Campers and cyclists need one small tool on the key ring for light repairs. We want folding multi-tool pliers to grip nuts, cut soft wire, cut cord, saw twigs, turn small cross and slotted screws, open bottles and give light in the dark.

The user must reach every blade and the light without unfolding the pliers. In use the palm must press on smooth surfaces. Nothing may swing out by itself in a pocket, and the light must stay where it is aimed. The tool gets wet, and the user changes its cells without tools.

The maker is a pocket-tool factory. It assembles by hand, with no filing or matching of pieces, and buys its spring stock already hardened.

| Need | Target or limit |
|---|---|
| Volume | 200,000 a year |
| Cost ex works | at most 6 euros |
| Folded, over everything | at most 85 x 38 x 18 mm |
| Length in use | at least 95 mm |
| Mass | at most 85 g |
| Jaw reach beyond the joint | at least 30 mm |
| Opening at the jaw tips | at least 16 mm |
| Squeeze at mid-handle | 80 N, no lasting bend |
| Push anywhere on an open blade's edge | 30 N |
| Bottle opening | 26 mm crown cap, 1.5 N m |
| Cross screws | PH1, 0.5 N m |
| Key ring | 2 mm thick, 80 N pull |
| Light | 2 hours on one set of cells, IP44 |

The designer's answer:

**What the hand does to a small tool**

I size the pliers for a 100 N squeeze, a quarter above the brief, acting 50 mm behind each handle's front pivot. For the open implements I take 1.8 N m. That covers the bottle cap, and also 30 N at the saw's tip: 30 × 46.3 = 1.4 N m.

**Which way the handles open**

Two channel handles fold round the jaws. If the channels closed over the jaws, the backs could stay whole. But the blades would then be trapped until the pliers were unfolded, and the palm would press on sheet edges. Both break the brief.

So the channels open outward when folded and face each other in use. The price is a 5.4 mm slot in each back, through which the 4.8 mm thick jaws pass. Posts 60 mm apart give a tool about 75 mm long folded and about 109 mm in use.

The jaws are sprung open and must be shut before they reach the implements or the light. A 3.2 mm tongue, left standing in each slot and bent inward, meets the other jaw's flank and closes the jaws as the handle folds.

The palm presses on both sides of the slot, where bare sheet edges would bite. They are rounded to 0.4 mm, half the sheet. Only the front edge, at the joint, stays square, as the tang stop butts on it, and so do the tongue's edges, which dip inward from its root. A domed head on the rivet of each handle's leaf spring would stand 0.7 mm proud of the back, so the head is countersunk 0.55 mm into the 0.8 mm sheet and lies flush.

**Stopping a handle whose back is cut away**

With the slot there, the back can't stop the jaw's tang. A separate U-shaped tang stop does it. Its ears hang on the front post, its feet stand on the floor, and its web meets a shoulder on the tang about 4.7 mm from the post's centre. The force there is 100 × 50 / 4.7, about 1,060 N. The post returns it in double shear: 530 N over 7.0 mm² beside the tapped hole, or 75 MPa. Bending asks more: 530 × 2.5 / 5.4, about 245 MPa at mid-length, so the post is hardened 420. The same stop serves both handles.

Friction is to keep the handles where they are put. Two curved spring washers press on each tang in gaps of 0.7 mm. At about 130 N each, they give 2 × 130 × 0.15 × 3.1, roughly 120 N mm, or nearly 2 N at the handle's end. It must outdo the jaw spring, which pushes the folded handles open: that spring's force, and the friction of washers at their least free height, 0.8 mm, are still to be worked out. A catch would cost more pieces.

**Thin handles beside a fat light**

The light's head is 11.8 mm across and the channel is 10.9 mm inside, so the light handle's walls need a cut-out. Near its front end, 20 mm from the post, the bending moment is 100 × 30 = 3,000 N mm on a section modulus of about 12 mm³: 250 MPa.

Formable aluminium yields near 190 MPa. At 1.5 mm, about all that the 18 mm limit allows, it would see some 135 MPa, with little left for the corners of the cut-out. Stainless 420, hardened to about 45 HRC, carries the load at 0.8 mm, as it yields above 1,000 MPa. I use it for both handles, with a tinted lacquer. The inside bend radius is 1.2 mm, one and a half times the sheet.

**Jaws that cross, grip and cut**

Each jaw is 420 stainless with a hub of half thickness, so that the pair laps within 4.8 mm. A shouldered 304 rivet is set in one jaw, and the other turns on its 5 mm journal. The jaws reach 33.5 mm and travel 34 degrees. Ribbed noses hold flat work and a toothed hollow holds round work. The cutters, up to 8.8 mm from the rivet, shear past each other with about 100 × 59 / 8.8 = 670 N at their outer end. A small coil spring seated in the tangs opens the jaws.

The light handle stands 13 degrees off the jaws' axis in use and the other 7.5, because the stowed light needs the extra room.

**Four implements, one spring**

Knife, cross driver, cap lifter with flat driver tip, and saw share one rear post. A spring or lock for each would multiply the pieces, so the cost aim decides for a single leaf, 0.7 mm thick, under all four. Low lobes on each tang bend it near both ends of the swing and snap the implement home.

With 0.55 mm of deflection over 11.2 mm, its stress is 3 × 206,000 × 0.7 × 0.55 / (2 × 11.2²), about 950 MPa. The strip, bought hardened, is good for about 1,200. The leaf's end is also the open stop: 1,800 / 4.45 gives 400 N along it.

Implements and washers make a solid 10.8 mm stack in the 10.9 mm channel. No piece may be fitted by hand, so this post is 0.3 mm short and its screw draws the walls in until the side play is gone. Threadlocker keeps the setting. Washers with a square foot over the leaf can't turn, so one implement doesn't drag out the next.

**A light that is its own switch**

One AAA cell would last longer, but 1.5 V won't light a white LED without a converter, and the cell adds about 10 g. Three SR626W cells weigh 1.2 g and give about 4.5 V.

The aluminium barrel pivots on the light handle's rear post, where a second leaf rubs on its heel and holds the aim. Screwing the head in closes a 0.25 mm gap between the LED board and the barrel's rim. At 0.5 mm pitch that is half a turn. A push switch would need another opening to seal. An O-ring under the head's skirt, squeezed by 25%, is to keep splashes out.

**Making 200,000 a year**

- Jaws are investment cast, then milled on the lap, reamed, hardened and ground. This asks for grinding stock on the lap.
- Handles are blanked and pressed, and their post holes pierced after forming so that they line up. The slot's edges are coined round and the rivet hole is countersunk in the same dies, while the back is still flat.
- Tang stops and leaves come from progressive dies. The leaves are stress relieved after bending.
- Knife, lifter and saw are blanked, hardened and ground. The cross driver is metal injection moulded, so its flutes must open towards the tool.
- Posts and rivets are cold headed; posts are then drilled, tapped and hardened.
- Washers and key tab are blanked and the tab hardened, spacers upset and pierced, and the coil springs wound.
- Light body and head are turned and plated. The acrylic lens is moulded with 1 degree of draft, and the LED board is etched and its parts soldered on.

Screws, spring washers, cells, the centre contact, the insulating liner and the O-ring are bought.

**Order of assembly**

1. Cross the jaws, set the rivet and seat the spring.
2. Rivet a leaf into each handle.
3. Put implements and washers into their channel, pass the short post and set its screw.
4. Build the light and pin it in its handle.
5. Add tang stops and spacers to the handles and spring washers to the tangs.
6. Slide on the handles, pass the front posts, one with the key tab under its head, and tighten the screws.

**Check against the brief**

| Target | Verdict |
|---|---|
| 200,000 a year | Not shown: every process above suits it, but the hours to assemble 51 pieces by hand must be reckoned |
| Cost | Open: to be costed against the 6 euros; the single leaf, shared tang stop, friction-held handles and bought standard parts serve it |
| Folded size | Met: about 75 x 33 x 16.3 mm of 85 x 38 x 18, over key tab and screw heads |
| Length in use | Met: about 109 mm for 95 |
| Mass | Estimated at 75 g; to be weighed |
| Jaw reach | Met: 33.5 mm for 30 |
| Tip opening | Met: 2 × 33.5 × sin 17° = 19.6 mm for 16 |
| 80 N squeeze | To be tested |
| 30 N on a blade | To be tested; 1.4 N m against the 1.8 used |
| Cap, 1.5 N m | To be tested; how the 400 N bends the leaf's step up from the floor has to be calculated |
| PH1, 0.5 N m | To be tested; about 110 MPa in the plain shank, more at its nail groove and fluted tip, whose stresses aren't known yet |
| Key ring | Met: 2.8 mm hole for the 2 mm ring; 80 N gives 38 MPa in line, or about 390 MPa bending the tab outward, against over 1,000 for hardened 420 |
| Light, 2 hours | To be tested; 30 mAh / 10 mA = 3 hours at most, as the cells are rated at far lower currents, dimming before the end; if it falls short, the resistor must be larger |
| IP44 | To be tested |
| Gets wet | Missed at the leaves and the jaw spring: they are carbon steel, and the leaves' lacquer rubs off under tang and heel, the jaw spring's nickel in its seats; they must become stainless spring strip and wire |
| Reach when folded | Met: the channels open outward; the saw is lifted first, then the lifter, then the driver |
| Smooth under the palm | To be tested: the feel of the 5.4 mm slot, with its edges rounded to 0.4 mm. The rivet head stands 0 mm high: it is 0.55 mm deep and sinks wholly into the sheet, with 0.8 - 0.55 = 0.25 mm to spare |
| Nothing swings out, the light keeps its aim | To be tested; leaf springs and friction are to hold them |
| Cells without tools | Met as drawn: the light's head unscrews by hand; to be checked again with its catch |

The weak spots are these:

- The notch in the tang stop is the most heavily stressed place in the grip. I estimate that it works close to its yield at 100 N. A finer sum is needed, and a notch radius above 1.2 mm if it shows a lasting bend.
- The stowed lens comes within about 1 mm of the implements at 100 N, and a much harder squeeze on empty jaws would bring them together; more splay on the light handle must prevent that.
- The long jaws cost leverage: 74 / 33.5 is only 2.2 from handle end to tip.
- While one implement turns, only side friction holds the other three. If one follows in the test, the leaf must be slit into fingers.
- The light's head unscrews with no child-proof catch over the button cells, and a swallowed cell can burn through a child's gullet. Before release it must get a catch that lets the switch's half turn pass but has to be pressed while the head is unscrewed further, tested against forcing and for room in the folded tool. Until then child safety is missed: the catch's shape, its spring and the room for them are still to be worked out, and the model doesn't have them.

design.py (build123d, millimetres) builds the pieces and their assembly, and ends with product, the parts list, where each made piece names the folder of its shop programs. Its other words: bodies: what moves as one, the first standing still; joins: how the copies of a body hold; joints: a tree, each at 0 in the pose drawn; after: joints that move first; holds_by: the pair that keeps a setting, or hand, or load; flexible: thin and springy; stops: copies that meet at the end of a range; springs: their two ends; order: each copy with the way it comes from, and how far; show: about six seconds of the product at work; stands: false if it is held, hung or bolted down; comes_out: pulls right out; bends: pressed aside as the other moves; yearly: how many are made in a year; spec: the ratings, loads, sizes and flows of such a product.

FILE: design.py
"""Folding mini pliers with four implements and a swing-out LED torch."""
from math import atan2, cos, degrees, radians, sin, tan

from build123d import *


# Pivots
SPAN = 60  # front post to rear post
PIVOT_HOLE, POST_D, POST_EDGE = 4, 3.9, 0.15  # a post reaches through both walls, and its screw is tightened on its end
PIVOT_PLAY = PIVOT_HOLE - POST_D  # each tang's shoulder stands so much behind its eye's centre, so that a squeezed handle keeps its splay
TAKE_UP = 0.3  # the implements' post is so much shorter: its screw draws the walls onto their solid stack, and threadlocker keeps the setting
SOCKET, SOCKET_DEPTH = 2, 1.2  # hexagon in the post's head, for a 2 mm key to ISO 2936
SCREW_D, SCREW_PITCH, SCREW_L, TAP_DEPTH, DRILL_DEPTH = 2.5, 0.45, 4, 4.8, 6.3
CAP_D, CAP_H, CAP_RIM = 5.7, 1.5, 0.4  # truss head to JIS B 1111; the posts' heads match it
WAVE_D, WAVE_BORE, WAVES = 8, 4.3, 2  # curved spring washers for M4, sized as in DIN 137 A and drawn at their working height
TANG_WAVE_T = 0.5  # two hold each handle
SPACER_D, SPACER_T, SPACER_EDGE, HEEL_PLAY = 6.8, 1.2, 0.5, 0.1  # beside the torch's heel
WASHER_R, WASHER_FOOT, WASHER_T = 3.6, -4.05, 0.8  # its square foot stands over the leaf, so that it can't turn and drag the next implement out
WASHER = [(-WASHER_R, WASHER_FOOT, 0.5), (WASHER_R, WASHER_FOOT, 0.5), (WASHER_R, WASHER_R, 3.4), (-WASHER_R, WASHER_R, 3.4)]
TAB_L, TAB_T, TAB_ROOT, TAB_END, TAB_HOLE = 6.5, 0.8, 4, 2.7, 2.8  # key-ring tab

# Handles: x runs from the front post to the rear, +y to the open side. Corners are (x, y, radius).
WIDTH, SHEET, BEND = 12.5, 0.8, 1.2  # hardened stainless under the colour: aluminium this thin would bend at the torch's cut-out
INSIDE = WIDTH / 2 - SHEET
NOSE_R, BACK_REAR, BACK_SLOPE = 5, -7.8, 3
BACK = [(-8, -NOSE_R), (28, -NOSE_R, 50), (40, BACK_REAR + (SPAN - 40) * tan(radians(BACK_SLOPE)), 50), (70, BACK_REAR - (70 - SPAN) * tan(radians(BACK_SLOPE)))]
BUTT = [(64.7, -9), (66.1, -1.5, 30), (64.4, 5.9, 0.6)]
FINGER_CUT = [(46.9, 5.65, 0.6), (44.7, 1.5, 0.5), (35, 1.5, 7), (31, 5.4, 1)]
TORCH_CUT = [(46, 5.65, 0.8), (45.3, 3.6, 1), (43.2, 2.9, 1), (42.8, 1.2, 1), (40.8, 0.7, 1), (40, -1.3, 1), (19.2, 0.8, 1), (18.6, 2.7, 1), (16.9, 3.2, 1), (16.2, 5.2, 0.8)]
SLOT_W, SLOT_END, SLOT_EDGE, FLOOR_START = 5.4, 44, 0.4, 2  # the folded jaw lies in this slot of the back, whose edges are rounded for the palm
TONGUE_W, TONGUE_END = 3.2, 30.6  # lanced from the slot and bent in: it shuts the jaws as the handle folds, and keeps them off the lifter and the torch
STOP_L, STOP_TOP, STOP_NOSE, STOP_FOOT, STOP_SIDE = 10.7, 5.1, -4.4, SHEET - NOSE_R, INSIDE - SPACER_T  # its feet stand on the flat of the floor
STOP_NECK, STOP_WEB, STOP_RELIEF = STOP_TOP - SHEET - BEND, STOP_SIDE - SHEET - BEND, 2.6  # the bends run from ear to web, and begin behind the spring washers
LUG_X, LUG_Y, LUG_PLAY = FLOOR_START - 0.1, -4.9, 0.15  # a lug on each ear butts on the floor's front edge, so that the stop folds with its handle
STOP_THROAT = 1.2  # radius of the notch between ear and web, which the whole grip passes
STOP_EAR = [(STOP_L, STOP_FOOT, 0.5), (7, STOP_FOOT), (LUG_X, STOP_FOOT + 0.3), (LUG_X, LUG_Y, 0.3), (STOP_NOSE, LUG_Y, 4), (STOP_NOSE, STOP_NECK, 2.8), (STOP_RELIEF, STOP_NECK, STOP_THROAT)]
LEAF_BEND, LEAF_ROOT, LEAF_KNEE, LEAF_FLARE = 3.2, 2.6, 3, (8.5, 10)  # root, knee and where it widens: from the rivet
LEAF_RIVET, LEAF_HOLE = 46.5, 2.6
TOOL_LEAF_T, TORCH_LEAF_T = 0.7, 0.5  # hardened and tempered strip, C75S+QT
LEAF_W, TOOL_LEAF_W, TORCH_LEAF_W = 8.4, 10.4, 8.8  # at the root, and at each end; the walls guide the wide one
TOOL_PRELOAD, TORCH_PRELOAD = 1.2, 3  # degrees that a free leaf stands higher
STUD_D, STUD_HEAD, STUD_TAIL, STUD_TAIL_H = 2.5, 3.6, 3.8, 0.8  # the leaf's rivet, as set: its 90 degree countersunk head lies flush in the back
TORCH_LEAF = [(-0.35, -4.91), (2, -5.95)]  # about the rear post: a crest under the heel, and a tail that lets the barrel pass
LEAF_PLACE = Pos(LEAF_RIVET, BACK_REAR + (SPAN - LEAF_RIVET) * tan(radians(BACK_SLOPE)) + SHEET / cos(radians(BACK_SLOPE))) * Rot(0, 0, -BACK_SLOPE)

# Jaws: x runs from the rivet to the tip, the gripping face lies on y = 0
JAW_T, JAW_L, JAW_W, TIP_T, TIP_W, TAPER_FROM = 4.8, 33.5, 6.2, 2, 1.2, 15.5
HUB_R, RECESS_R, LAP_PLAY = 5.9, 6.1, 0.02  # the hubs lap at half thickness
OPENING, HEEL = 34, 70  # degrees: the jaws' travel, and where the heel stands that ends it
EYE, EYE_R, TANG_FACE = (-10.2, -5.55), 4, -0.4
EYE_T = 5.5  # over the eye's two bosses, which squeeze the spring washers below the least free height of DIN 137 A4
TOOL_SPLAY, LIGHT_SPLAY = 7.5, 13  # degrees of each handle off the shut jaws' axis in use; the stowed torch needs the greater one
FOLDED = 3.5  # and when folded, with its tongue on the other jaw's flank
FLANK, GULLET = [(JAW_L, 0), (JAW_L, TIP_W, 0.4), (14.8, JAW_W, 20)], [(10, 1.4), (11.2, 1.9)]
TEETH, TOOTH_DEPTH = [(12.2, 1.5), (13.4, 1.5), (14.6, 1.4), (15.8, 1.3), (17, 1), (18.2, 0.6), (19.4, 0)], 0.6
RIB_FROM, RIB_PITCH, RIB_DEPTH, RIBS = 20.4, 1, 0.2, 13
CUTTER_END, CUTTER_ANGLE, CUTTER_LAP, LAND = 8.8, 55, 0.25, 0.05  # each cutter is half as thick as its jaw and bevelled on the outside; they shear past each other
RELIEF = GULLET[0][1]  # room for the other jaw's cutter
CUTTER_EDGE = [(HUB_R, -CUTTER_LAP), (GULLET[0][0] + 1, -CUTTER_LAP)]
RIVET_HEAD, JOURNAL_D, RIVET_D, RIVET_PLAY = 6.5, 5, 4, 0.05  # the free jaw runs on the journal, whose shoulder is set against the other jaw
TANG_WAVE_H = STOP_SIDE - SHEET - EYE_T / 2  # between the tang and each ear of its stop
SPRING_AT, SPRING_D, SPRING_WIRE, SEAT_D, SEAT_DEPTH = 8, 3.1, 0.4, 3.2, 2.9  # seats
SPRING_L = 2 * (SPRING_AT * sin(radians(OPENING / 2)) - TANG_FACE * cos(radians(OPENING / 2)) + SEAT_DEPTH)
SEAT = Plane((-SPRING_AT, TANG_FACE, 0), z_dir=(sin(radians(OPENING / 2)), cos(radians(OPENING / 2)), 0))  # in line with the other jaw's seat when open

# Implements: x runs from the post to the tip, the spine is on -y
BLADE_T, DRIVER_T = 1.6, 2
FLAT, LOBE, SHOULDER, SPINE = 4.1, 1.7, 4, -5.7  # the leaf presses on an oiled flat, which ends LOBE behind the post, and snaps it shut or open; the shoulder meets the leaf's end
TANG_BACK = (-4.2, 2.7, 4)  # rounded so that it lifts the leaf no further than the lobes do
TANG = [(7.5, FLAT, 0.8), (-LOBE, FLAT, 0.8), TANG_BACK, (TANG_BACK[0], -TANG_BACK[1], TANG_BACK[2]), (-LOBE, -FLAT, 0.8), (SHOULDER, -FLAT), (SHOULDER, SPINE, 0.4)]
TOOL_LEAF = [(x, -FLAT - TOOL_LEAF_T / 2) for x in (-6.4, SHOULDER)]  # about the rear post: level from the shut tangs' kicks to the open ones' shoulders
HONED = 0.002  # half the width of a finished edge
KNIFE_EDGE, KNIFE_GRINDS = [(44.8, -0.2), (38.2, 2.8, 30), (8.7, 2.8)], [(0.18, 5.5), (HONED, 20)]  # grinds: height at the edge, angle
KNIFE = TANG + [(29.5, SPINE, 4), *KNIFE_EDGE[:2], (9.3, 2.8, 0.5), (8.2, 1.7, 0.5)]
NICK_X, NICK_Y, NICK_R, NICK_W = 21.2, -4.4, 16, 1.4  # nail groove: a crescent with walls at 45 degrees
SAW_TIP, SAW_PITCH, SAW_RISE, SAW_TEETH, SCALLOP_R, SAW_ANGLE = (46.3, 1.1), 3.75, 0.14, 10, 2.8, 18
SAW_POINTS = [(SAW_TIP[0] - i * SAW_PITCH, SAW_TIP[1] + i * SAW_RISE) for i in range(SAW_TEETH + 1)]
SAW_EDGE, SAW_GRIND = [(SAW_TIP[0] + SAW_PITCH, SAW_TIP[1] - SAW_RISE), SAW_POINTS[-1]], (2 * HONED - BLADE_T / 2, SAW_ANGLE)
SAW = TANG + [(41, SPINE, 8), (46.4, -2.6, 0.5), *(p for x, y in SAW_POINTS[:-1] for p in ((x, y), (x - SAW_PITCH / 2, y - 1.2, SCALLOP_R))), SAW_POINTS[-1]]
OPENER_L, FLAT_TIP, FLAT_TIP_ANGLE = 40.1, 0.6, 10
OPENER_EDGE = [(OPENER_L, -6), (OPENER_L, 2)]
HOOK = [(15.6, 2.8, 0.6), (17.8, 2.9, 0.3), (17.8, 3.8, 0.3), (14.5, 4.4, 2), (11.5, 2.6, 1)]  # its square lip goes under the skirt of a 26 mm crown cap to DIN 6099
OPENER = TANG + [(35.5, SPINE, 8), (OPENER_L, -3.9, 0.5), (OPENER_L, -0.7, 0.5), (29, 1.8, 0.5), (26, -1.9, 4), (15.6, -1.9, 2), *HOOK, (9, 2.6, 1)]
SHANK_END, SHANK_EDGE, BIT_D, BIT_END, FLUTE_L = 28.7, -1.3, 3, 40.2, 6.2
BIT_TIP, BIT_CONE, WING_T, WING_L, FLUTE_ANGLE = 1.27, 26.5, 0.5, 2.8, 7  # cross tip PH1 to ISO 8764-1; each flute is one square V
DRIVER = TANG + [(SHANK_END, SPINE, 0.4), (SHANK_END, SHANK_EDGE, 0.4), (8.5, SHANK_EDGE, 2)]

# Torch: x runs from the post to the lens
BARREL_D, BARREL_END, BARREL_EDGE, HEEL_FLAT_END = 10, 30, 0.3, 4.5
HEEL_T = 2 * (INSIDE - SPACER_T) - HEEL_PLAY  # across the heel's flats
TRACK_R, NOTCH_R, NOTCH_DEPTH = 4.8, 5, 0.25  # the leaf's crest rides on a band round the heel, and drops into a notch when the torch is stowed
TRACK_ARC = 200  # degrees from the notch: the band runs on under the leaf as the torch swings past straight
BORE_D, BORE_FROM, POCKET_D, POCKET_FROM = 7.1, 16, 4.2, 10
NECK_D, NECK_FROM = 9.5, 21.2
THREAD_PITCH, THREAD_FROM, SWITCH_GAP = 0.5, 24.2, 0.25  # M9.5 x 0.5 on the neck, nearly eight turns engaged; half a turn closes the gap
THREAD_PLAY = 0.08  # off the pitch diameter of the barrel's thread, half of it for the plating
RING_AT, RING_BORE, RING_CORD, GROOVE_D, GROOVE_W = 23.3, 8.5, 0.6, 8.7, 0.8
HEAD_D, HEAD_FROM, HEAD_TO, BAND_D, BAND_FROM, BAND_TO, BAND_EDGE, KNURLS, KNURL_DEPTH = 11.2, 21.7, 37.6, 11.8, 26, 32.7, 0.3, 40, 0.2
SKIRT_D, SKIRT_LEAD, SKIRT_TO, CORE_D, LIP_D = 9.6, 0.15, 25, 9.1, 8.2
RELIEF_D, RELIEF_FROM, RELIEF_W = 9.7, 28.9, 1.5  # ends the thread, and runs on past the board's face, so that the barrel's rim meets only the board
LENS_D, LENS_END, DRAFT = 10.9, 42.1, 1
LENS_WALL, LENS_BORE, SPIGOT_L, GLUE = 1.5, 6, 2.5, 0.1  # glue line all round, which keeps water out
LENS_R, LENS_SAG = 4.5, 0.8  # the convex back gathers the beam
BOARD_D, BOARD_T, BOARD_FROM = 9, 0.8, BARREL_END + SWITCH_GAP  # LED and resistor on its front; on its back the centre contact and a ring for the barrel's rim
BOARD_TO = BOARD_FROM + BOARD_T  # the head's shoulder backs it
CELL_D, CELL_L, BUTTON_D, BUTTON_H, CELLS = 6.8, 2.6, 4.6, 0.3, 3  # SR626 (SR66) to IEC 60086
LINER_BORE, LINER_T, LINER_L = 6.9, 0.08, 13.8  # glued in the barrel, from the bore's floor to just short of the rim: it keeps the loose cells' cans off the wall
PIP_D, PIP_H = 3, 1  # the centre contact reaches into the barrel, so that the last cell already stands in the liner before the head goes on
CELLS_FROM = BOARD_FROM - PIP_H - CELLS * CELL_L
CONTACT_D, CONTACT_WIRE, CONTACT_L = 4, 0.4, CELLS_FROM - POCKET_FROM

LAY, KNIFE_AT, DRIVER_AT, OPENER_AT, SAW_AT, TORCH_AT, TAB_AT = 118.5, 83, 57, 34.2, 115.2, 150, 32
TORCH_STOWED, TORCH_OUT = 172.1, -21  # the torch lies on the tongue, or on the end of the floor
SCREWS_AT = (35, 45, 10, 5)
MID = CAP_H + TAB_T + WIDTH / 2

UP, DOWN = (Align.CENTER, Align.CENTER, Align.MIN), (Align.CENTER, Align.CENTER, Align.MAX)


def polar(r, angle):
    return r * cos(radians(angle)), r * sin(radians(angle))


def rounded(corners, close=True):
    """A line through corners (x, y), or (x, y, radius) where they are rounded."""
    line = Wire.make_polygon([c[:2] for c in corners], close=close)
    for x, y, radius in (c for c in corners if len(c) == 3):
        line = line.fillet_2d(radius, [line.vertices().sort_by_distance((x, y))[0]])
    return line


def outline(corners):
    """The face inside such a line, looking up."""
    face = Face(rounded(corners))
    return face if face.normal_at().Z > 0 else -face


def bevel(edge, z, angle, thickness):
    """What the wheel takes off: the metal lies left of the edge and rises from z at that angle."""
    path = Pos(0, 0, z) * rounded(edge, close=False)
    along = (Vector(edge[1][:2]) - Vector(edge[0][:2])).normalized()
    rise = (thickness / 2 + 0.1) * (1 if angle > 0 else -1) - z
    with BuildPart(mode=Mode.PRIVATE) as wedge:
        with BuildSketch(Plane((*edge[0][:2], z), x_dir=Vector(0, 0, 1).cross(along), z_dir=along)):
            add(outline([(-0.5, 0), (0, 0), (rise / tan(radians(angle)), rise), (-0.5, rise)]))
        sweep(path=path)
    return wedge.part


def turned(corners):
    """A solid of revolution about x, from corners (x, r)."""
    with BuildPart(mode=Mode.PRIVATE) as part:
        with BuildSketch():
            add(outline(corners))
        revolve(axis=Axis.X)
    return part.part


def ring(outer, bore, length):
    with BuildPart(mode=Mode.PRIVATE) as part:
        Cylinder(outer / 2, length, align=UP)
        Hole(bore / 2)
    return part.part


def jaw_outline(splay):
    heel_r = JAW_W / sin(radians(HEEL))
    teeth = [p for (x, y), (u, v) in zip(TEETH, TEETH[1:]) for p in ((x, y), ((x + u) / 2, (y + v) / 2 + TOOTH_DEPTH))]
    ribs = [(RIB_FROM + i * RIB_PITCH + dx, y) for i in range(RIBS) for dx, y in ((-RIB_DEPTH, 0), (0, RIB_DEPTH), (RIB_DEPTH, 0))]
    root = (EYE[0] - PIVOT_PLAY, EYE[1])
    shoulder = (root[0] - (TANG_FACE - EYE[1]) * tan(radians(splay)), TANG_FACE)
    x, y = polar(EYE_R, -HEEL)
    with BuildSketch(mode=Mode.PRIVATE) as sketch:
        Circle(HUB_R)
        add(outline([(0, -CUTTER_LAP), (CUTTER_END, -CUTTER_LAP), *GULLET, *teeth, TEETH[-1], *ribs, *FLANK, polar(heel_r, HEEL)]))
        add(outline([(0, 0), (0, TANG_FACE), shoulder, root, (EYE[0] + x, EYE[1] + y), polar(heel_r, -HEEL - OPENING)]))
        with Locations(EYE):
            Circle(EYE_R)
    return sketch.sketch


def jaw_body(splay, stock=0):
    """The jaw before holes and cutter; stock is left on the lap's face."""
    with BuildPart(mode=Mode.PRIVATE) as jaw:
        extrude(jaw_outline(splay), JAW_T / 2, both=True)
        with BuildSketch(Plane.XZ):  # the nose tapers
            add(outline([(-15, -JAW_T / 2), (TAPER_FROM, -JAW_T / 2), (JAW_L, -TIP_T / 2), (JAW_L, TIP_T / 2), (TAPER_FROM, JAW_T / 2), (-15, JAW_T / 2)]))
        extrude(amount=12, both=True, mode=Mode.INTERSECT)
        with Locations(EYE):
            Cylinder(EYE_R, EYE_T)
        with Locations((0, 0, LAP_PLAY - stock)):  # room for the other jaw's hub and cutter
            Cylinder(RECESS_R, JAW_T, align=DOWN, mode=Mode.SUBTRACT)
            Box(GULLET[1][0], 2 * RELIEF, JAW_T, align=(Align.MIN, Align.CENTER, Align.MAX), mode=Mode.SUBTRACT)
    return jaw.part


def jaw(splay, bore):
    with BuildPart(mode=Mode.PRIVATE) as part:
        add(jaw_body(splay))
        add(bevel(CUTTER_EDGE, LAP_PLAY + LAND, CUTTER_ANGLE, JAW_T), mode=Mode.SUBTRACT)
        with Locations((0, 0, JAW_T / 2)):
            CounterSinkHole(bore / 2, RIVET_HEAD / 2, counter_sink_angle=90)
        with Locations(EYE):
            Hole(PIVOT_HOLE / 2)
        with Locations(SEAT.offset(-SEAT_DEPTH)):  # seat of the jaw spring
            Cylinder(SEAT_D / 2, SEAT_DEPTH + 1, align=UP, mode=Mode.SUBTRACT)
    return part.part


def make_jaw():
    return jaw(TOOL_SPLAY, RIVET_D)


def make_free_jaw():
    return jaw(LIGHT_SPLAY, JOURNAL_D)


def make_jaw_rivet():
    shank, journal, head, top = RIVET_D / 2, (JOURNAL_D - RIVET_PLAY) / 2, (RIVET_HEAD - RIVET_PLAY) / 2, JAW_T / 2
    with BuildPart() as rivet:
        with BuildSketch(Plane.XZ):
            add(outline([(0, -top), (RIVET_HEAD / 2, -top), (shank, RIVET_HEAD / 2 - shank - top), (shank, -LAP_PLAY), (journal, -LAP_PLAY), (journal, top - head + journal), (head, top), (0, top)]))
        revolve(axis=Axis.Z)
    return rivet.part


def channel(inset):
    """The handle's outside (inset 0) or inside (inset SHEET), with its walls still untrimmed."""
    with BuildPart(mode=Mode.PRIVATE) as part:
        with BuildSketch():
            add(outline(BACK + [(BACK[-1][0], 12), (BACK[0][0], 12)]))
            if inset:
                offset(amount=-inset)
        extrude(amount=WIDTH / 2 - inset, both=True)
        fillet([e for e in part.edges().filter_by(Plane.XY) if e.center().Y < -NOSE_R / 2], BEND + SHEET - inset)
    return part.part


def tongue_line(inset, end=TONGUE_END):
    """The tongue's outside (inset 0), which lies on the folded jaw's flank, or its inside (inset SHEET)."""
    tip, crown = ((Rot(0, 0, -FOLDED) * Pos(x - EYE[0], y + EYE[1])).position for x, y, _ in FLANK[1:])
    rise = atan2(crown.Y - tip.Y, tip.X - crown.X)
    flank = Axis(tip + Vector(0, inset / cos(rise)), crown - tip)
    floor = (LEAF_PLACE * Pos(0, inset - SHEET)).x_axis
    root = flank.intersect(floor)
    return [tuple(floor.intersect(Plane.YZ.offset(SLOT_END + 0.5)))[:2], (root.X, root.Y, BEND + SHEET - inset), tuple(flank.intersect(Plane.YZ.offset(end)))[:2]]


def handle(cut_out):
    with BuildPart(mode=Mode.PRIVATE) as part:
        add(channel(0))
        with BuildSketch(Plane.XZ):  # jaw slot, cut and rounded before the channel is hollowed
            RectangleRounded(2 * SLOT_END, SLOT_W, 0.4)
            with Locations((FLOOR_START, 0)):
                Rectangle(3 * NOSE_R, 2 * (STOP_SIDE + LUG_PLAY), align=(Align.MAX, Align.CENTER))
        extrude(amount=10, mode=Mode.SUBTRACT)
        fillet([e for e in part.edges() if e.center().Y < 0.1 - NOSE_R and e.center().X < SPAN and abs(e.center().Z) < SLOT_W / 2 + 0.1], SLOT_EDGE)
        add(channel(SHEET), mode=Mode.SUBTRACT)
        with BuildSketch():  # the walls' outline
            add(outline([(0, BUTT[0][1]), *BUTT, *cut_out, (0, NOSE_R)]))
            Circle(NOSE_R)
        extrude(amount=WIDTH, both=True, mode=Mode.INTERSECT)
        extrude(outline(tongue_line(0) + tongue_line(SHEET)[::-1]), TONGUE_W / 2, both=True)
        with Locations((0, 0), (SPAN, 0)):
            Hole(PIVOT_HOLE / 2)
        with Locations(LEAF_PLACE * Pos(0, -SHEET) * Rot(90, 0, 0)):
            CounterSinkHole(LEAF_HOLE / 2, STUD_HEAD / 2, depth=3 * SHEET, counter_sink_angle=90)
    return part.part


def make_tool_handle():
    return handle(FINGER_CUT)


def make_light_handle():
    return handle(TORCH_CUT)

def make_tang_stop():
    with BuildPart() as stop:
        with BuildSketch(Plane.YZ):
            with Locations((STOP_TOP, 0)):
                RectangleRounded(2 * WIDTH, 2 * STOP_SIDE, BEND + SHEET, align=(Align.MAX, Align.CENTER))
            offset(amount=-SHEET, mode=Mode.SUBTRACT)
        extrude(amount=STOP_L, both=True)
        extrude(outline(STOP_EAR + [(STOP_RELIEF, STOP_TOP), (STOP_L, STOP_TOP)]), WIDTH, both=True, mode=Mode.INTERSECT)
        with Locations((0, STOP_TOP)):  # the web reaches forward to the tang's shoulder
            Box(STOP_RELIEF, SHEET, 2 * STOP_WEB, align=(Align.MIN, Align.MAX, Align.CENTER))
        Hole(PIVOT_HOLE / 2)
    return stop.part


def leaf_line(corners, thickness):
    """A leaf's middle line about its rivet: root, knee, then crest and end, which are given about the rear post."""
    return [Vector(-LEAF_ROOT, thickness / 2), Vector(LEAF_KNEE, thickness / 2), *((LEAF_PLACE.inverse() * Pos(SPAN + x, y)).position for x, y in corners)]

def leaf(corners, thickness, width):
    side = [(-SPAN, LEAF_W / 2), (LEAF_FLARE[0], LEAF_W / 2), (LEAF_FLARE[1], width / 2), (SPAN, width / 2)]
    with BuildPart(mode=Mode.PRIVATE) as part:
        with BuildSketch():
            with BuildLine():
                FilletPolyline(leaf_line(corners, thickness), radius=LEAF_BEND + thickness / 2)
            trace(line_width=thickness)
        extrude(amount=INSIDE, both=True)
        with BuildSketch(Plane.XZ):
            add(outline(side + [(x, -z) for x, z in side[::-1]]))
        extrude(amount=WIDTH, both=True, mode=Mode.INTERSECT)
        Cylinder(LEAF_HOLE / 2, 3 * thickness, rotation=(90, 0, 0), mode=Mode.SUBTRACT)
    return part.part


def make_tool_leaf():
    return leaf(TOOL_LEAF, TOOL_LEAF_T, TOOL_LEAF_W)


def make_torch_leaf():
    return leaf(TORCH_LEAF, TORCH_LEAF_T, TORCH_LEAF_W)


def leaf_rivet(thickness):
    grip, shank, head, tail = SHEET + thickness, STUD_D / 2, STUD_HEAD / 2, STUD_TAIL / 2
    return turned([(0, 0), (0, head), (head - shank, shank), (grip, shank), (grip, tail), (grip + STUD_TAIL_H, tail, 0.4), (grip + STUD_TAIL_H, 0)])


def make_leaf_rivet():
    return leaf_rivet(TOOL_LEAF_T)


def make_short_leaf_rivet():
    return leaf_rivet(TORCH_LEAF_T)


def plate(corners, thickness=BLADE_T):
    with BuildPart(mode=Mode.PRIVATE) as part:
        extrude(outline(corners), thickness / 2, both=True)
        Hole(PIVOT_HOLE / 2)
    return part.part


def nail_groove(thickness, side):
    """In the near face (side 1) or the far one (side -1)."""
    with BuildPart(mode=Mode.PRIVATE) as groove:
        with Locations((0, NICK_W - NICK_R)):
            Cone(NICK_R - NICK_W, NICK_R, NICK_W, align=DOWN)
        split(bisect_by=Plane((0, 0, 0), z_dir=(0, 1, 1)))
    return Pos(NICK_X, NICK_Y, side * thickness / 2) * Rot(0, 90 - 90 * side, 0) * groove.part


def make_knife():
    with BuildPart() as knife:
        add(plate(KNIFE))
        for z, angle in KNIFE_GRINDS:
            for side in (1, -1):
                add(bevel(KNIFE_EDGE, side * z, side * angle, BLADE_T), mode=Mode.SUBTRACT)
        add(nail_groove(BLADE_T, 1), mode=Mode.SUBTRACT)
    return knife.part


def make_saw():
    with BuildPart() as saw:
        add(plate(SAW))
        add(bevel(SAW_EDGE, *SAW_GRIND, BLADE_T), mode=Mode.SUBTRACT)
        add(nail_groove(BLADE_T, -1), mode=Mode.SUBTRACT)
    return saw.part


def make_opener():
    with BuildPart() as opener:
        add(plate(OPENER))
        for side in (1, -1):
            add(bevel(OPENER_EDGE, side * FLAT_TIP / 2, side * FLAT_TIP_ANGLE, BLADE_T), mode=Mode.SUBTRACT)
        add(nail_groove(BLADE_T, -1), mode=Mode.SUBTRACT)
    return opener.part


def make_cross_driver():
    axis = Pos(0, (SPINE + SHANK_EDGE) / 2)
    cone = (BIT_D - BIT_TIP) / 2 / tan(radians(BIT_CONE))
    core = WING_T / 2 / sin(radians(45))
    with BuildPart() as flute:  # it rises gently along the wings, then runs out
        for back, r in ((0, core), (WING_L, core + WING_L * tan(radians(FLUTE_ANGLE))), (FLUTE_L, BIT_D / 2)):
            with BuildSketch(Plane.YZ.offset(BIT_END - back)), Locations(polar(r, 45)):
                Rectangle(BIT_D, BIT_D, align=Align.MIN)
        loft(ruled=True)
    with BuildPart() as driver:
        add(plate(DRIVER, DRIVER_T))
        add(axis * turned([(SHANK_END - 2, 0), (SHANK_END - 2, DRIVER_T / 2 - 0.2), (SHANK_END, BIT_D / 2), (BIT_END - cone, BIT_D / 2, 2), (BIT_END, BIT_TIP / 2), (BIT_END, 0)]))
        with Locations([axis * Rot(90 * i, 0, 0) for i in range(4)]):
            add(flute.part, mode=Mode.SUBTRACT)
        add(nail_groove(DRIVER_T, -1), mode=Mode.SUBTRACT)
    return driver.part


def domed_pin(diameter, length):
    """A domed head on z = 0 with its shank below."""
    with BuildPart(mode=Mode.PRIVATE) as pin:
        with BuildSketch(Plane.XZ):
            with BuildLine():
                Polyline((0, CAP_H), (0, -length), (diameter / 2 - POST_EDGE, -length), (diameter / 2, POST_EDGE - length), (diameter / 2, 0), (CAP_D / 2, 0), (CAP_D / 2, CAP_RIM))
                TangentArc((0, CAP_H), (CAP_D / 2, CAP_RIM), tangent=(1, 0))
            make_face()
        revolve(axis=Axis.Z)
    return pin.part


def make_screw():
    with BuildPart() as screw:
        add(domed_pin(SCREW_D, SCREW_L))
        with BuildSketch(Plane.XZ, Plane.YZ):  # cross recess PH1
            add(outline([(-1.5, CAP_H), (-0.5, 0), (0.5, 0), (1.5, CAP_H)]))
        extrude(amount=0.35, both=True, mode=Mode.SUBTRACT)
    return screw.part


def post(grip):
    with BuildPart(mode=Mode.PRIVATE) as part:
        add(domed_pin(POST_D, grip))
        with BuildSketch(Plane.XY.offset(CAP_H)):
            RegularPolygon(SOCKET / 2, 6, major_radius=False)
        extrude(amount=-SOCKET_DEPTH, mode=Mode.SUBTRACT)
        with Locations(Plane((0, 0, -grip), z_dir=(0, 0, -1))):
            Hole(SCREW_D / 2, TAP_DEPTH)
            Hole((SCREW_D - SCREW_PITCH) / 2, DRILL_DEPTH)
    return part.part


def make_post():
    return post(WIDTH)


def make_long_post():
    return post(WIDTH + TAB_T)


def make_short_post():
    return post(WIDTH - TAKE_UP)


def make_spacer():
    with BuildPart() as spacer:
        Cylinder(SPACER_D / 2, SPACER_T)
        fillet(spacer.edges().filter_by(GeomType.CIRCLE), SPACER_EDGE)
        Hole(PIVOT_HOLE / 2)
    return spacer.part


def make_washer():
    return plate(WASHER, WASHER_T)


def wave_washer(thickness, height):
    """Its lower crests stand on z = 0."""
    wave = (height - thickness) / 2
    rims = [Edge.make_spline([(*polar(d / 2, a), wave + wave * cos(radians(WAVES * a))) for a in range(0, 360, 15)], periodic=True) for d in (WAVE_BORE, WAVE_D)]
    with BuildPart(mode=Mode.PRIVATE) as part:
        extrude(Face.make_surface_from_curves(*rims), thickness, dir=(0, 0, 1))
    return part.part


def make_tang_wave_washer():
    return wave_washer(TANG_WAVE_T, TANG_WAVE_H)


def make_key_tab():
    lean = 90 - degrees(atan2(TAB_ROOT - TAB_END, TAB_L))
    with BuildPart() as tab:
        with BuildSketch():
            with BuildLine():
                (x, y), (u, v) = polar(TAB_ROOT, lean), polar(TAB_END, lean)
                ThreePointArc((x, y), (-TAB_ROOT, 0), (x, -y))
                Line((x, -y), (TAB_L + u, -v))
                ThreePointArc((TAB_L + u, -v), (TAB_L + TAB_END, 0), (TAB_L + u, v))
                Line((TAB_L + u, v), (x, y))
            make_face()
        extrude(amount=TAB_T, dir=(0, 0, 1))
        Hole(PIVOT_HOLE / 2)
        with Locations((TAB_L, 0)):
            Hole(TAB_HOLE / 2)
    return tab.part


def make_torch_body():
    r, neck, groove = BARREL_D / 2, NECK_D / 2, (RING_AT - GROOVE_W / 2, RING_AT + GROOVE_W / 2)
    with BuildPart() as body:
        add(turned([(0, 0), (0, r), (NECK_FROM, r), (NECK_FROM, neck), (groove[0], neck), (groove[0], GROOVE_D / 2), (groove[1], GROOVE_D / 2), (groove[1], neck),
                    (BARREL_END - BARREL_EDGE, neck), (BARREL_END, neck - BARREL_EDGE), (BARREL_END, BORE_D / 2), (BORE_FROM, BORE_D / 2), (BORE_FROM, POCKET_D / 2), (POCKET_FROM, POCKET_D / 2), (POCKET_FROM, 0)]))
        Sphere(r, arc_size2=0, rotation=(0, 90, 0), align=None)
        with Locations(Pos(HEEL_FLAT_END, 0, HEEL_T / 2), Rot(180, 0, 0) * Pos(HEEL_FLAT_END, 0, HEEL_T / 2)):
            Box(BARREL_D, BARREL_D, r, align=(Align.MAX, Align.CENTER, Align.MIN), mode=Mode.SUBTRACT)
        with BuildSketch():  # the leaf's track and notch
            SlotArc(CenterArc((0, 0), TRACK_R + NOTCH_R, 90, TRACK_ARC), 2 * NOTCH_R)
            with Locations((0, TRACK_R + NOTCH_R - NOTCH_DEPTH)):
                Circle(NOTCH_R)
        extrude(amount=r, both=True, mode=Mode.SUBTRACT)
        Hole(PIVOT_HOLE / 2)
    return body.part


def make_torch_head():
    r, band, relief = HEAD_D / 2, BAND_D / 2, RELIEF_FROM + RELIEF_W
    with BuildPart() as head:
        add(turned([(HEAD_FROM, SKIRT_D / 2 + SKIRT_LEAD), (HEAD_FROM, r), (BAND_FROM, r), (BAND_FROM + BAND_EDGE, band), (BAND_TO - BAND_EDGE, band), (BAND_TO, r), (HEAD_TO, r), (HEAD_TO, LIP_D / 2),
                    (BOARD_TO, LIP_D / 2), (BOARD_TO, CORE_D / 2), (relief, CORE_D / 2), (relief, RELIEF_D / 2), (RELIEF_FROM, RELIEF_D / 2), (RELIEF_FROM, NECK_D / 2),
                    (SKIRT_TO, NECK_D / 2), (SKIRT_TO, SKIRT_D / 2), (HEAD_FROM + 2 * SKIRT_LEAD, SKIRT_D / 2)]))
        with BuildSketch(Plane.YZ.offset(BAND_FROM)):  # straight knurl
            with PolarLocations(band - KNURL_DEPTH + 0.5, KNURLS):
                RegularPolygon(0.5, 4)
        extrude(amount=BAND_TO - BAND_FROM, mode=Mode.SUBTRACT)
    return head.part


def make_lens():
    slope, spigot, floor = tan(radians(DRAFT)), LIP_D / 2 - GLUE, LENS_END - LENS_WALL
    start = HEAD_TO - SPIGOT_L
    with BuildPart() as lens:
        with Locations((floor - LENS_SAG + LENS_R, 0)):
            Sphere(LENS_R)
        split(bisect_by=Plane.YZ.offset(floor), keep=Keep.BOTTOM)
        add(turned([(start, LENS_BORE / 2), (start, spigot), (HEAD_TO, spigot), (HEAD_TO, LENS_D / 2), (LENS_END, LENS_D / 2 - (LENS_END - HEAD_TO) * slope, 0.8), (LENS_END, 0),
                    (floor, 0), (floor, LENS_BORE / 2 - (floor - start) * slope, 0.3)]))
    return lens.part


def make_led_board():
    with BuildPart() as board:
        Cylinder(BOARD_D / 2, BOARD_T, align=UP)
    return board.part


def make_centre_contact():
    with BuildPart() as contact:
        Cylinder(PIP_D / 2, PIP_H, align=DOWN)
    return contact.part


def make_cell():
    """The button is minus and stands on z = 0; the can is plus."""
    with BuildPart() as cell:
        with BuildSketch(Plane.XZ):
            add(outline([(0, 0), (BUTTON_D / 2, 0), (BUTTON_D / 2, BUTTON_H), (CELL_D / 2, BUTTON_H, 0.3), (CELL_D / 2, CELL_L, 0.2), (0, CELL_L)]))
        revolve(axis=Axis.Z)
    return cell.part


def make_liner():
    return ring(LINER_BORE + 2 * LINER_T, LINER_BORE, LINER_L)


def make_jaw_spring():
    return ring(SPRING_D, SPRING_D - 2 * SPRING_WIRE, SPRING_L)


def make_contact_spring():
    return ring(CONTACT_D, CONTACT_D - 2 * CONTACT_WIRE, CONTACT_L)


def make_o_ring():
    with BuildPart() as part:
        Torus((RING_BORE + RING_CORD) / 2, RING_CORD / 2)
    return part.part


# Places
FLIP, ALONG = Rot(180, 0, 0), Rot(0, 90, 0)
BEARING = Pos(PIVOT_PLAY / 2, 0)  # the shoulder pushes the stop back against its post, and the post against the tang's eye
upper_jaw = Pos(0, 0, MID) * Rot(0, 0, LAY + OPENING / 2)
lower_jaw = Pos(0, 0, MID) * Rot(0, 0, LAY - OPENING / 2) * FLIP
tool_side = lower_jaw * Pos(EYE) * Rot(0, 0, 180 + TOOL_SPLAY) * FLIP * BEARING
light_side = upper_jaw * Pos(EYE) * Rot(0, 0, 180 + LIGHT_SPLAY) * FLIP * BEARING
tool_post, torch_post = tool_side * Pos(SPAN, 0), light_side * Pos(SPAN, 0)
pivots = [Pos(p.position) for p in (tool_side, tool_post, light_side, torch_post)]
torch = torch_post * Rot(0, 0, TORCH_AT)
rivet_place = LEAF_PLACE * Pos(0, -SHEET) * Rot(0, 0, 90)
spring_seat = upper_jaw * SEAT.offset(-SEAT_DEPTH).location
STACK = [(BLADE_T, KNIFE_AT), (DRIVER_T, DRIVER_AT), (BLADE_T, OPENER_AT), (BLADE_T, SAW_AT)]  # from the near wall down
faces_z = [INSIDE - WASHER_T - sum(t + WASHER_T for t, _ in STACK[:i]) for i in range(len(STACK) + 1)]  # the far face of each washer
knife_at, driver_at, opener_at, saw_at = (tool_post * Pos(0, 0, z - t / 2) * Rot(0, 0, turn) for z, (t, turn) in zip(faces_z, STACK))

if __name__ == "__main__":
    stop, pivot_post, screw, spacer = make_tang_stop(), make_post(), make_screw(), make_spacer()
    washer, tang_wave, cell = make_washer(), make_tang_wave_washer(), make_cell()
    assembly = Compound(children=[
        upper_jaw * make_free_jaw(),  # Free jaw-1
        lower_jaw * make_jaw(),  # Jaw-1
        upper_jaw * make_jaw_rivet(),  # Jaw rivet-1
        spring_seat * make_jaw_spring(),  # Jaw spring-1
        tool_side * make_tool_handle(),  # Tool handle-1
        light_side * make_light_handle(),  # Light handle-1
        *[side * BEARING * stop for side in (tool_side, light_side)],  # Tang stop
        tool_side * LEAF_PLACE * make_tool_leaf(),  # Tool leaf spring-1
        light_side * LEAF_PLACE * make_torch_leaf(),  # Torch leaf spring-1
        tool_side * rivet_place * make_leaf_rivet(),  # Leaf rivet-1
        light_side * rivet_place * make_short_leaf_rivet(),  # Short leaf rivet-1
        pivots[0] * Pos(0, 0, -WIDTH / 2 - TAB_T) * FLIP * make_long_post(),  # Long post-1
        pivots[1] * Pos(0, 0, -WIDTH / 2) * FLIP * make_short_post(),  # Short post-1
        *[p * Pos(0, 0, -WIDTH / 2) * FLIP * pivot_post for p in pivots[2:]],  # Post
        *[p * Pos(0, 0, WIDTH / 2) * Rot(0, 0, turn) * screw for p, turn in zip(pivots, SCREWS_AT)],  # Screw
        *[p * Pos(0, 0, side * (t + SPACER_T) / 2) * spacer for p, t in ((pivots[0], 2 * STOP_SIDE), (pivots[2], 2 * STOP_SIDE), (pivots[3], HEEL_T)) for side in (1, -1)],  # Spacer
        *[p * side * Pos(0, 0, EYE_T / 2) * tang_wave for p in (tool_side, light_side) for side in (Pos(), FLIP)],  # Tang wave washer
        *[tool_post * Pos(0, 0, z + WASHER_T / 2) * washer for z in faces_z],  # Washer
        tool_side * Pos(0, 0, -WIDTH / 2 - TAB_T) * Rot(0, 0, TAB_AT) * make_key_tab(),  # Key tab-1
        knife_at * make_knife(),  # Knife-1
        driver_at * make_cross_driver(),  # Cross driver-1
        opener_at * make_opener(),  # Cap lifter-1
        saw_at * make_saw(),  # Saw blade-1
        torch * make_torch_body(),  # Torch body-1
        torch * make_torch_head(),  # Torch head-1
        torch * make_lens(),  # Lens-1
        torch * Pos(BOARD_FROM, 0) * ALONG * make_led_board(),  # LED board-1
        torch * Pos(BOARD_FROM, 0) * ALONG * make_centre_contact(),  # Centre contact-1
        *[torch * Pos(CELLS_FROM + (i + 1) * CELL_L, 0) * ALONG * FLIP * cell for i in range(CELLS)],  # Cell
        torch * Pos(BORE_FROM, 0) * ALONG * make_liner(),  # Liner-1
        torch * Pos(POCKET_FROM, 0) * ALONG * make_contact_spring(),  # Contact spring-1
        torch * Pos(RING_AT, 0) * ALONG * make_o_ring(),  # O-ring-1
    ])


def at(place, x=0, y=0, z=0):
    return list((place * Pos(x, y, z)).position)


def way(place, x, y, z=0):
    return list(Vector(at(place, x, y, z)) - place.position)


def put(copies, source, travel=20):
    return {"put": copies, "from": source, "travel": travel}


def made(folder, material, finish, **more):
    return {"folder": folder, "material": material, "finish": finish, **more}


def hinge(name, on, place, axis, span, holds_by, after):
    return {"name": name, "type": "hinge", "on": on, "moves": name, "at": at(place), "axis": axis, "range": span, "holds_by": holds_by, "after": after}


def pivot(post_copy, screw_copy):
    return [put([post_copy], BELOW), put([screw_copy], ABOVE)]


ABOVE, BELOW, FORWARD = [0, 0, 1], [0, 0, -1], way(torch, 1, 0)
ORANGE = "#cf4a12 paint"  # a tinted clear lacquer on the bright steel
ALUMINIUM, STEEL, BLADE_STEEL, SPRING_STEEL = "aluminium 6061-T6", "stainless steel 304", "stainless steel 420", "spring steel"
IMPLEMENTS = {"knife": ("Knife-1", KNIFE_AT), "driver": ("Cross driver-1", DRIVER_AT), "lifter": ("Cap lifter-1", OPENER_AT), "saw": ("Saw blade-1", SAW_AT)}
SHUT = {name: 180 - turn for name, (_, turn) in IMPLEMENTS.items()}
STOWED = {"torch": TORCH_STOWED - TORCH_AT}

PACKED = {**SHUT, **STOWED, "jaws": OPENING}
TOOL_FOLD, LIGHT_FOLD, ON = 180 - TOOL_SPLAY - FOLDED, 180 - LIGHT_SPLAY - FOLDED, -360 * SWITCH_GAP / THREAD_PITCH
OFF_THREAD = 360 * (BARREL_END - HEAD_FROM) / THREAD_PITCH  # the thread lets go after nine turns, and the skirt then slides off
CELL_COPIES = [f"Cell-{i + 1}" for i in range(CELLS)]
WASHERS, SPACERS, TANG_WAVES = ([f"{name}-{i + 1}" for i in range(count)] for name, count in (("Washer", len(faces_z)), ("Spacer", 6), ("Tang wave washer", 4)))

product = {
    "name": "Folding mini pliers with LED torch",
    "yearly": 200000,
    "pieces": {
        "Jaw": made("jaw", BLADE_STEEL, "stainless steel"),
        "Free jaw": made("free_jaw", BLADE_STEEL, "stainless steel"),
        "Jaw rivet": made("jaw_rivet", STEEL, "stainless steel", set=True),
        "Jaw spring": made("jaw_spring", SPRING_STEEL, "nickel"),
        "Tool handle": made("tool_handle", BLADE_STEEL, ORANGE),

        "Light handle": made("light_handle", BLADE_STEEL, ORANGE),
        "Tang stop": made("tang_stop", BLADE_STEEL, ORANGE),
        "Tool leaf spring": made("tool_leaf", SPRING_STEEL, ORANGE, flexible=True),
        "Torch leaf spring": made("torch_leaf", SPRING_STEEL, ORANGE, flexible=True),
        "Leaf rivet": made("leaf_rivet", STEEL, "stainless steel", set=True),
        "Short leaf rivet": made("short_leaf_rivet", STEEL, "stainless steel", set=True),
        "Long post": made("long_post", BLADE_STEEL, "stainless steel"),
        "Post": made("post", BLADE_STEEL, "stainless steel"),
        "Short post": made("short_post", BLADE_STEEL, "stainless steel"),
        "Screw": {"bought": "truss head screw M2.5 x 4, cross recess, A2, with threadlocker patch", "material": STEEL, "finish": "stainless steel", "grams": 0.3,
                  "threads": [{"male": True, "d": SCREW_D, "pitch": SCREW_PITCH, "from": [0, 0, 0], "to": [0, 0, -SCREW_L]}]},
        "Spacer": made("spacer", STEEL, "stainless steel"),
        "Washer": made("washer", STEEL, "stainless steel"),
        "Tang wave washer": {"bought": "curved spring washer DIN 137 A4, 4.3 x 8 x 0.5, free height 0.8 to 1.6, about 130 N as fitted", "material": "stainless spring steel 301", "finish": "stainless steel", "grams": 0.14, "flexible": True},
        "Key tab": made("key_tab", BLADE_STEEL, "stainless steel"),
        "Knife": made("knife", BLADE_STEEL, "stainless steel"),
        "Cross driver": made("cross_driver", BLADE_STEEL, "stainless steel"),
        "Cap lifter": made("cap_lifter", BLADE_STEEL, "stainless steel"),
        "Saw blade": made("saw_blade", BLADE_STEEL, "stainless steel"),
        "Torch body": made("torch_body", ALUMINIUM, "chrome", threads=[{"male": True, "d": NECK_D, "pitch": THREAD_PITCH, "from": [THREAD_FROM, 0, 0], "to": [BARREL_END, 0, 0]}]),
        "Torch head": made("torch_head", ALUMINIUM, "chrome", threads=[{"male": False, "d": NECK_D, "pitch": THREAD_PITCH, "from": [SKIRT_TO, 0, 0], "to": [RELIEF_FROM, 0, 0]}]),
        "Lens": made("lens", "acrylic", "clear"),
        "LED board": made("led_board", "FR4", "white"),
        "Centre contact": {"bought": f"surface-mount contact disc {PIP_D} x {PIP_H}, gold-plated brass", "material": "brass C360", "finish": "gold", "grams": 0.06},
        "Cell": {"bought": "SR626W silver-oxide button cell 1.55 V 30 mAh", "material": "steel", "finish": "nickel", "grams": 0.4},
        "Liner": {"bought": f"PET insulating tube, bore {LINER_BORE}, wall {LINER_T}, {LINER_L} long", "material": "PET", "finish": "clear", "grams": 0.04},
        "Contact spring": made("contact_spring", SPRING_STEEL, "nickel"),
        "O-ring": {"bought": f"ORING {RING_BORE}x{RING_CORD}", "material": "rubber NBR"},
    },
    "bodies": {
        "lower jaw": ["Jaw-1", "Jaw rivet-1"],
        "upper jaw": ["Free jaw-1"],
        "tool handle": ["Tool handle-1", "Tang stop-1", "Tool leaf spring-1", "Leaf rivet-1", "Long post-1", "Short post-1", "Screw-1", "Screw-2", *SPACERS[:2], *TANG_WAVES[:2], *WASHERS],
        "light handle": ["Light handle-1", "Tang stop-2", "Torch leaf spring-1", "Short leaf rivet-1", "Post-1", "Post-2", "Screw-3", "Screw-4", *SPACERS[2:], *TANG_WAVES[2:]],
        **{name: [copy] for name, (copy, _) in IMPLEMENTS.items()},
        "key tab": ["Key tab-1"],
        "torch": ["Torch body-1", "Liner-1", "O-ring-1", "Contact spring-1"],
        "head": ["Torch head-1", "Lens-1", "LED board-1", "Centre contact-1", *CELL_COPIES],  # the cells lie loose in the liner and only follow the head because their spring pushes them
    },
    "joins": [
        ["Jaw rivet-1", "Jaw-1", "stake"],
        ["Leaf rivet-1", "Tool leaf spring-1", "stake"],
        ["Short leaf rivet-1", "Torch leaf spring-1", "stake"],
        ["Lens-1", "Torch head-1", "glue"],
        ["LED board-1", "Torch head-1", "glue"],
        ["Centre contact-1", "LED board-1", "solder"],
        ["Liner-1", "Torch body-1", "glue"],
    ],
    "joints": [
        {"name": "jaws", "type": "hinge", "on": "lower jaw", "moves": "upper jaw", "at": at(upper_jaw), "axis": BELOW, "range": [0, OPENING], "after": {**SHUT, **STOWED}},
        hinge("tool handle", "lower jaw", tool_side, BELOW, [0, TOOL_FOLD], ["Tang wave washer-1", "Jaw-1"], PACKED),
        hinge("light handle", "upper jaw", light_side, ABOVE, [0, LIGHT_FOLD], ["Tang wave washer-3", "Free jaw-1"], PACKED),
        *(hinge(name, "tool handle", tool_post, ABOVE, [-turn, 180 - turn], ["Tool leaf spring-1", copy], STOWED) for name, (copy, turn) in IMPLEMENTS.items()),
        hinge("torch", "light handle", torch_post, BELOW, [TORCH_OUT - TORCH_AT, STOWED["torch"]], ["Torch leaf spring-1", "Torch body-1"], SHUT),
        {"name": "key tab", "type": "hinge", "on": "tool handle", "moves": "key tab", "at": at(tool_side), "axis": ABOVE, "holds_by": ["Long post-1", "Key tab-1"]},
        {"name": "switch", "type": "screw", "on": "torch", "moves": "head", "at": at(torch), "axis": FORWARD, "pitch": THREAD_PITCH, "range": [ON, OFF_THREAD], "comes_out": True, "holds_by": ["O-ring-1", "Torch head-1"]},
    ],
    "stops": [
        {"joint": "jaws", "at": 0, "between": ["Free jaw-1", "Jaw-1"]},
        {"joint": "jaws", "at": OPENING, "between": ["Free jaw-1", "Jaw-1"]},
        {"joint": "tool handle", "at": 0, "between": ["Tang stop-1", "Jaw-1"]},
        {"joint": "light handle", "at": 0, "between": ["Tang stop-2", "Free jaw-1"]},
        {"joint": "tool handle", "at": TOOL_FOLD, "between": ["Tool handle-1", "Free jaw-1"]},
        {"joint": "light handle", "at": LIGHT_FOLD, "between": ["Light handle-1", "Jaw-1"]},
        *({"joint": name, "at": end - turn, "between": [copy, "Tool leaf spring-1"]} for name, (copy, turn) in IMPLEMENTS.items() for end in (0, 180)),
        {"joint": "torch", "at": STOWED["torch"], "between": ["Torch head-1", "Light handle-1"]},
        {"joint": "torch", "at": TORCH_OUT - TORCH_AT, "between": ["Torch body-1", "Light handle-1"]},
        {"joint": "switch", "at": ON, "between": ["LED board-1", "Torch body-1"]},
    ],
    "bends": [*(["Tool leaf spring-1", copy] for copy, _ in IMPLEMENTS.values()), ["Torch leaf spring-1", "Torch body-1"]],
    "springs": [
        {"copy": "Jaw spring-1", "from": ["upper jaw", at(spring_seat)], "to": ["lower jaw", at(spring_seat, z=SPRING_L)]},
        {"copy": "Contact spring-1", "from": ["torch", at(torch, POCKET_FROM)], "to": ["head", at(torch, CELLS_FROM)]},
    ],
    "order": [  # each stack is gathered on a short slave pin, which its post pushes out
        put(["Jaw-1"], ABOVE), put(["Free jaw-1"], ABOVE), put(["Jaw rivet-1"], ABOVE), put(["Jaw spring-1"], way(Rot(0, 0, LAY), -1, 0)),
        {"group": "tool handle", "steps": [
            put(["Tool handle-1"], ABOVE), put(["Tool leaf spring-1"], way(tool_side, 0, 1)), put(["Leaf rivet-1"], way(tool_side * LEAF_PLACE, 0, -1)),
            put([copy for copy, _ in IMPLEMENTS.values()], way(tool_side, 0, 1)), put(WASHERS, way(tool_side, 1, 0)), *pivot("Short post-1", "Screw-2"),
            put(["Tang stop-1"], way(tool_side, 0, 1)), put(SPACERS[:2], way(tool_side, -1, 0))]},
        {"group": "board", "steps": [put(["LED board-1"], ABOVE), put(["Centre contact-1"], way(torch, -1, 0))]},
        {"group": "head", "steps": [put(["Torch head-1"], ABOVE), put(["@board"], way(torch, -1, 0)), put(["Lens-1"], FORWARD)]},
        {"group": "torch", "steps": [
            put(["Torch body-1"], ABOVE), put(["Liner-1"], FORWARD), put(["O-ring-1"], FORWARD), put(["Contact spring-1"], FORWARD, 30),
            *(put([copy], FORWARD) for copy in CELL_COPIES), put(["@head"], FORWARD)]},
        {"group": "light handle", "steps": [
            put(["Light handle-1"], ABOVE), put(["Torch leaf spring-1"], way(light_side, 0, 1)), put(["Short leaf rivet-1"], way(light_side * LEAF_PLACE, 0, -1)),
            put(["@torch"], way(light_side, 0, 1)), put(SPACERS[4:], way(light_side, 1, 0)), *pivot("Post-2", "Screw-4"),
            put(["Tang stop-2"], way(light_side, 0, 1)), put(SPACERS[2:4], way(light_side, -1, 0))]},
        put([TANG_WAVES[0], TANG_WAVES[3]], ABOVE), put(TANG_WAVES[1:3], BELOW),
        put(["@light handle"], way(light_side, 1, 0), 30), *pivot("Post-1", "Screw-3"),
        put(["@tool handle"], way(tool_side, 1, 0), 30), put(["Key tab-1"], BELOW), *pivot("Long post-1", "Screw-1"),
    ],
    "show": [
        {"move": {"switch": ON}, "seconds": 0.5}, {"light": True, "seconds": 0.8}, {"move": {"switch": 0}, "light": False, "seconds": 0.3},
        {"move": STOWED, "seconds": 0.5}, {"move": SHUT, "seconds": 1},
        {"move": {"jaws": OPENING}, "seconds": 0.5}, {"move": {"jaws": 0}, "seconds": 0.4}, {"move": {"jaws": OPENING}, "seconds": 0.5},
        {"move": {"tool handle": TOOL_FOLD, "light handle": LIGHT_FOLD}, "seconds": 1.6},
    ],
    "stands": False,
    "spec": {"volts": 4.5, "watts": 0.045, "run_hours": 3, "ip": 44,  # of the torch
             "loads": [{"joint": "jaws", "newtons": 100}, {"joint": "lifter", "newton_metres": 1.8}]},
}
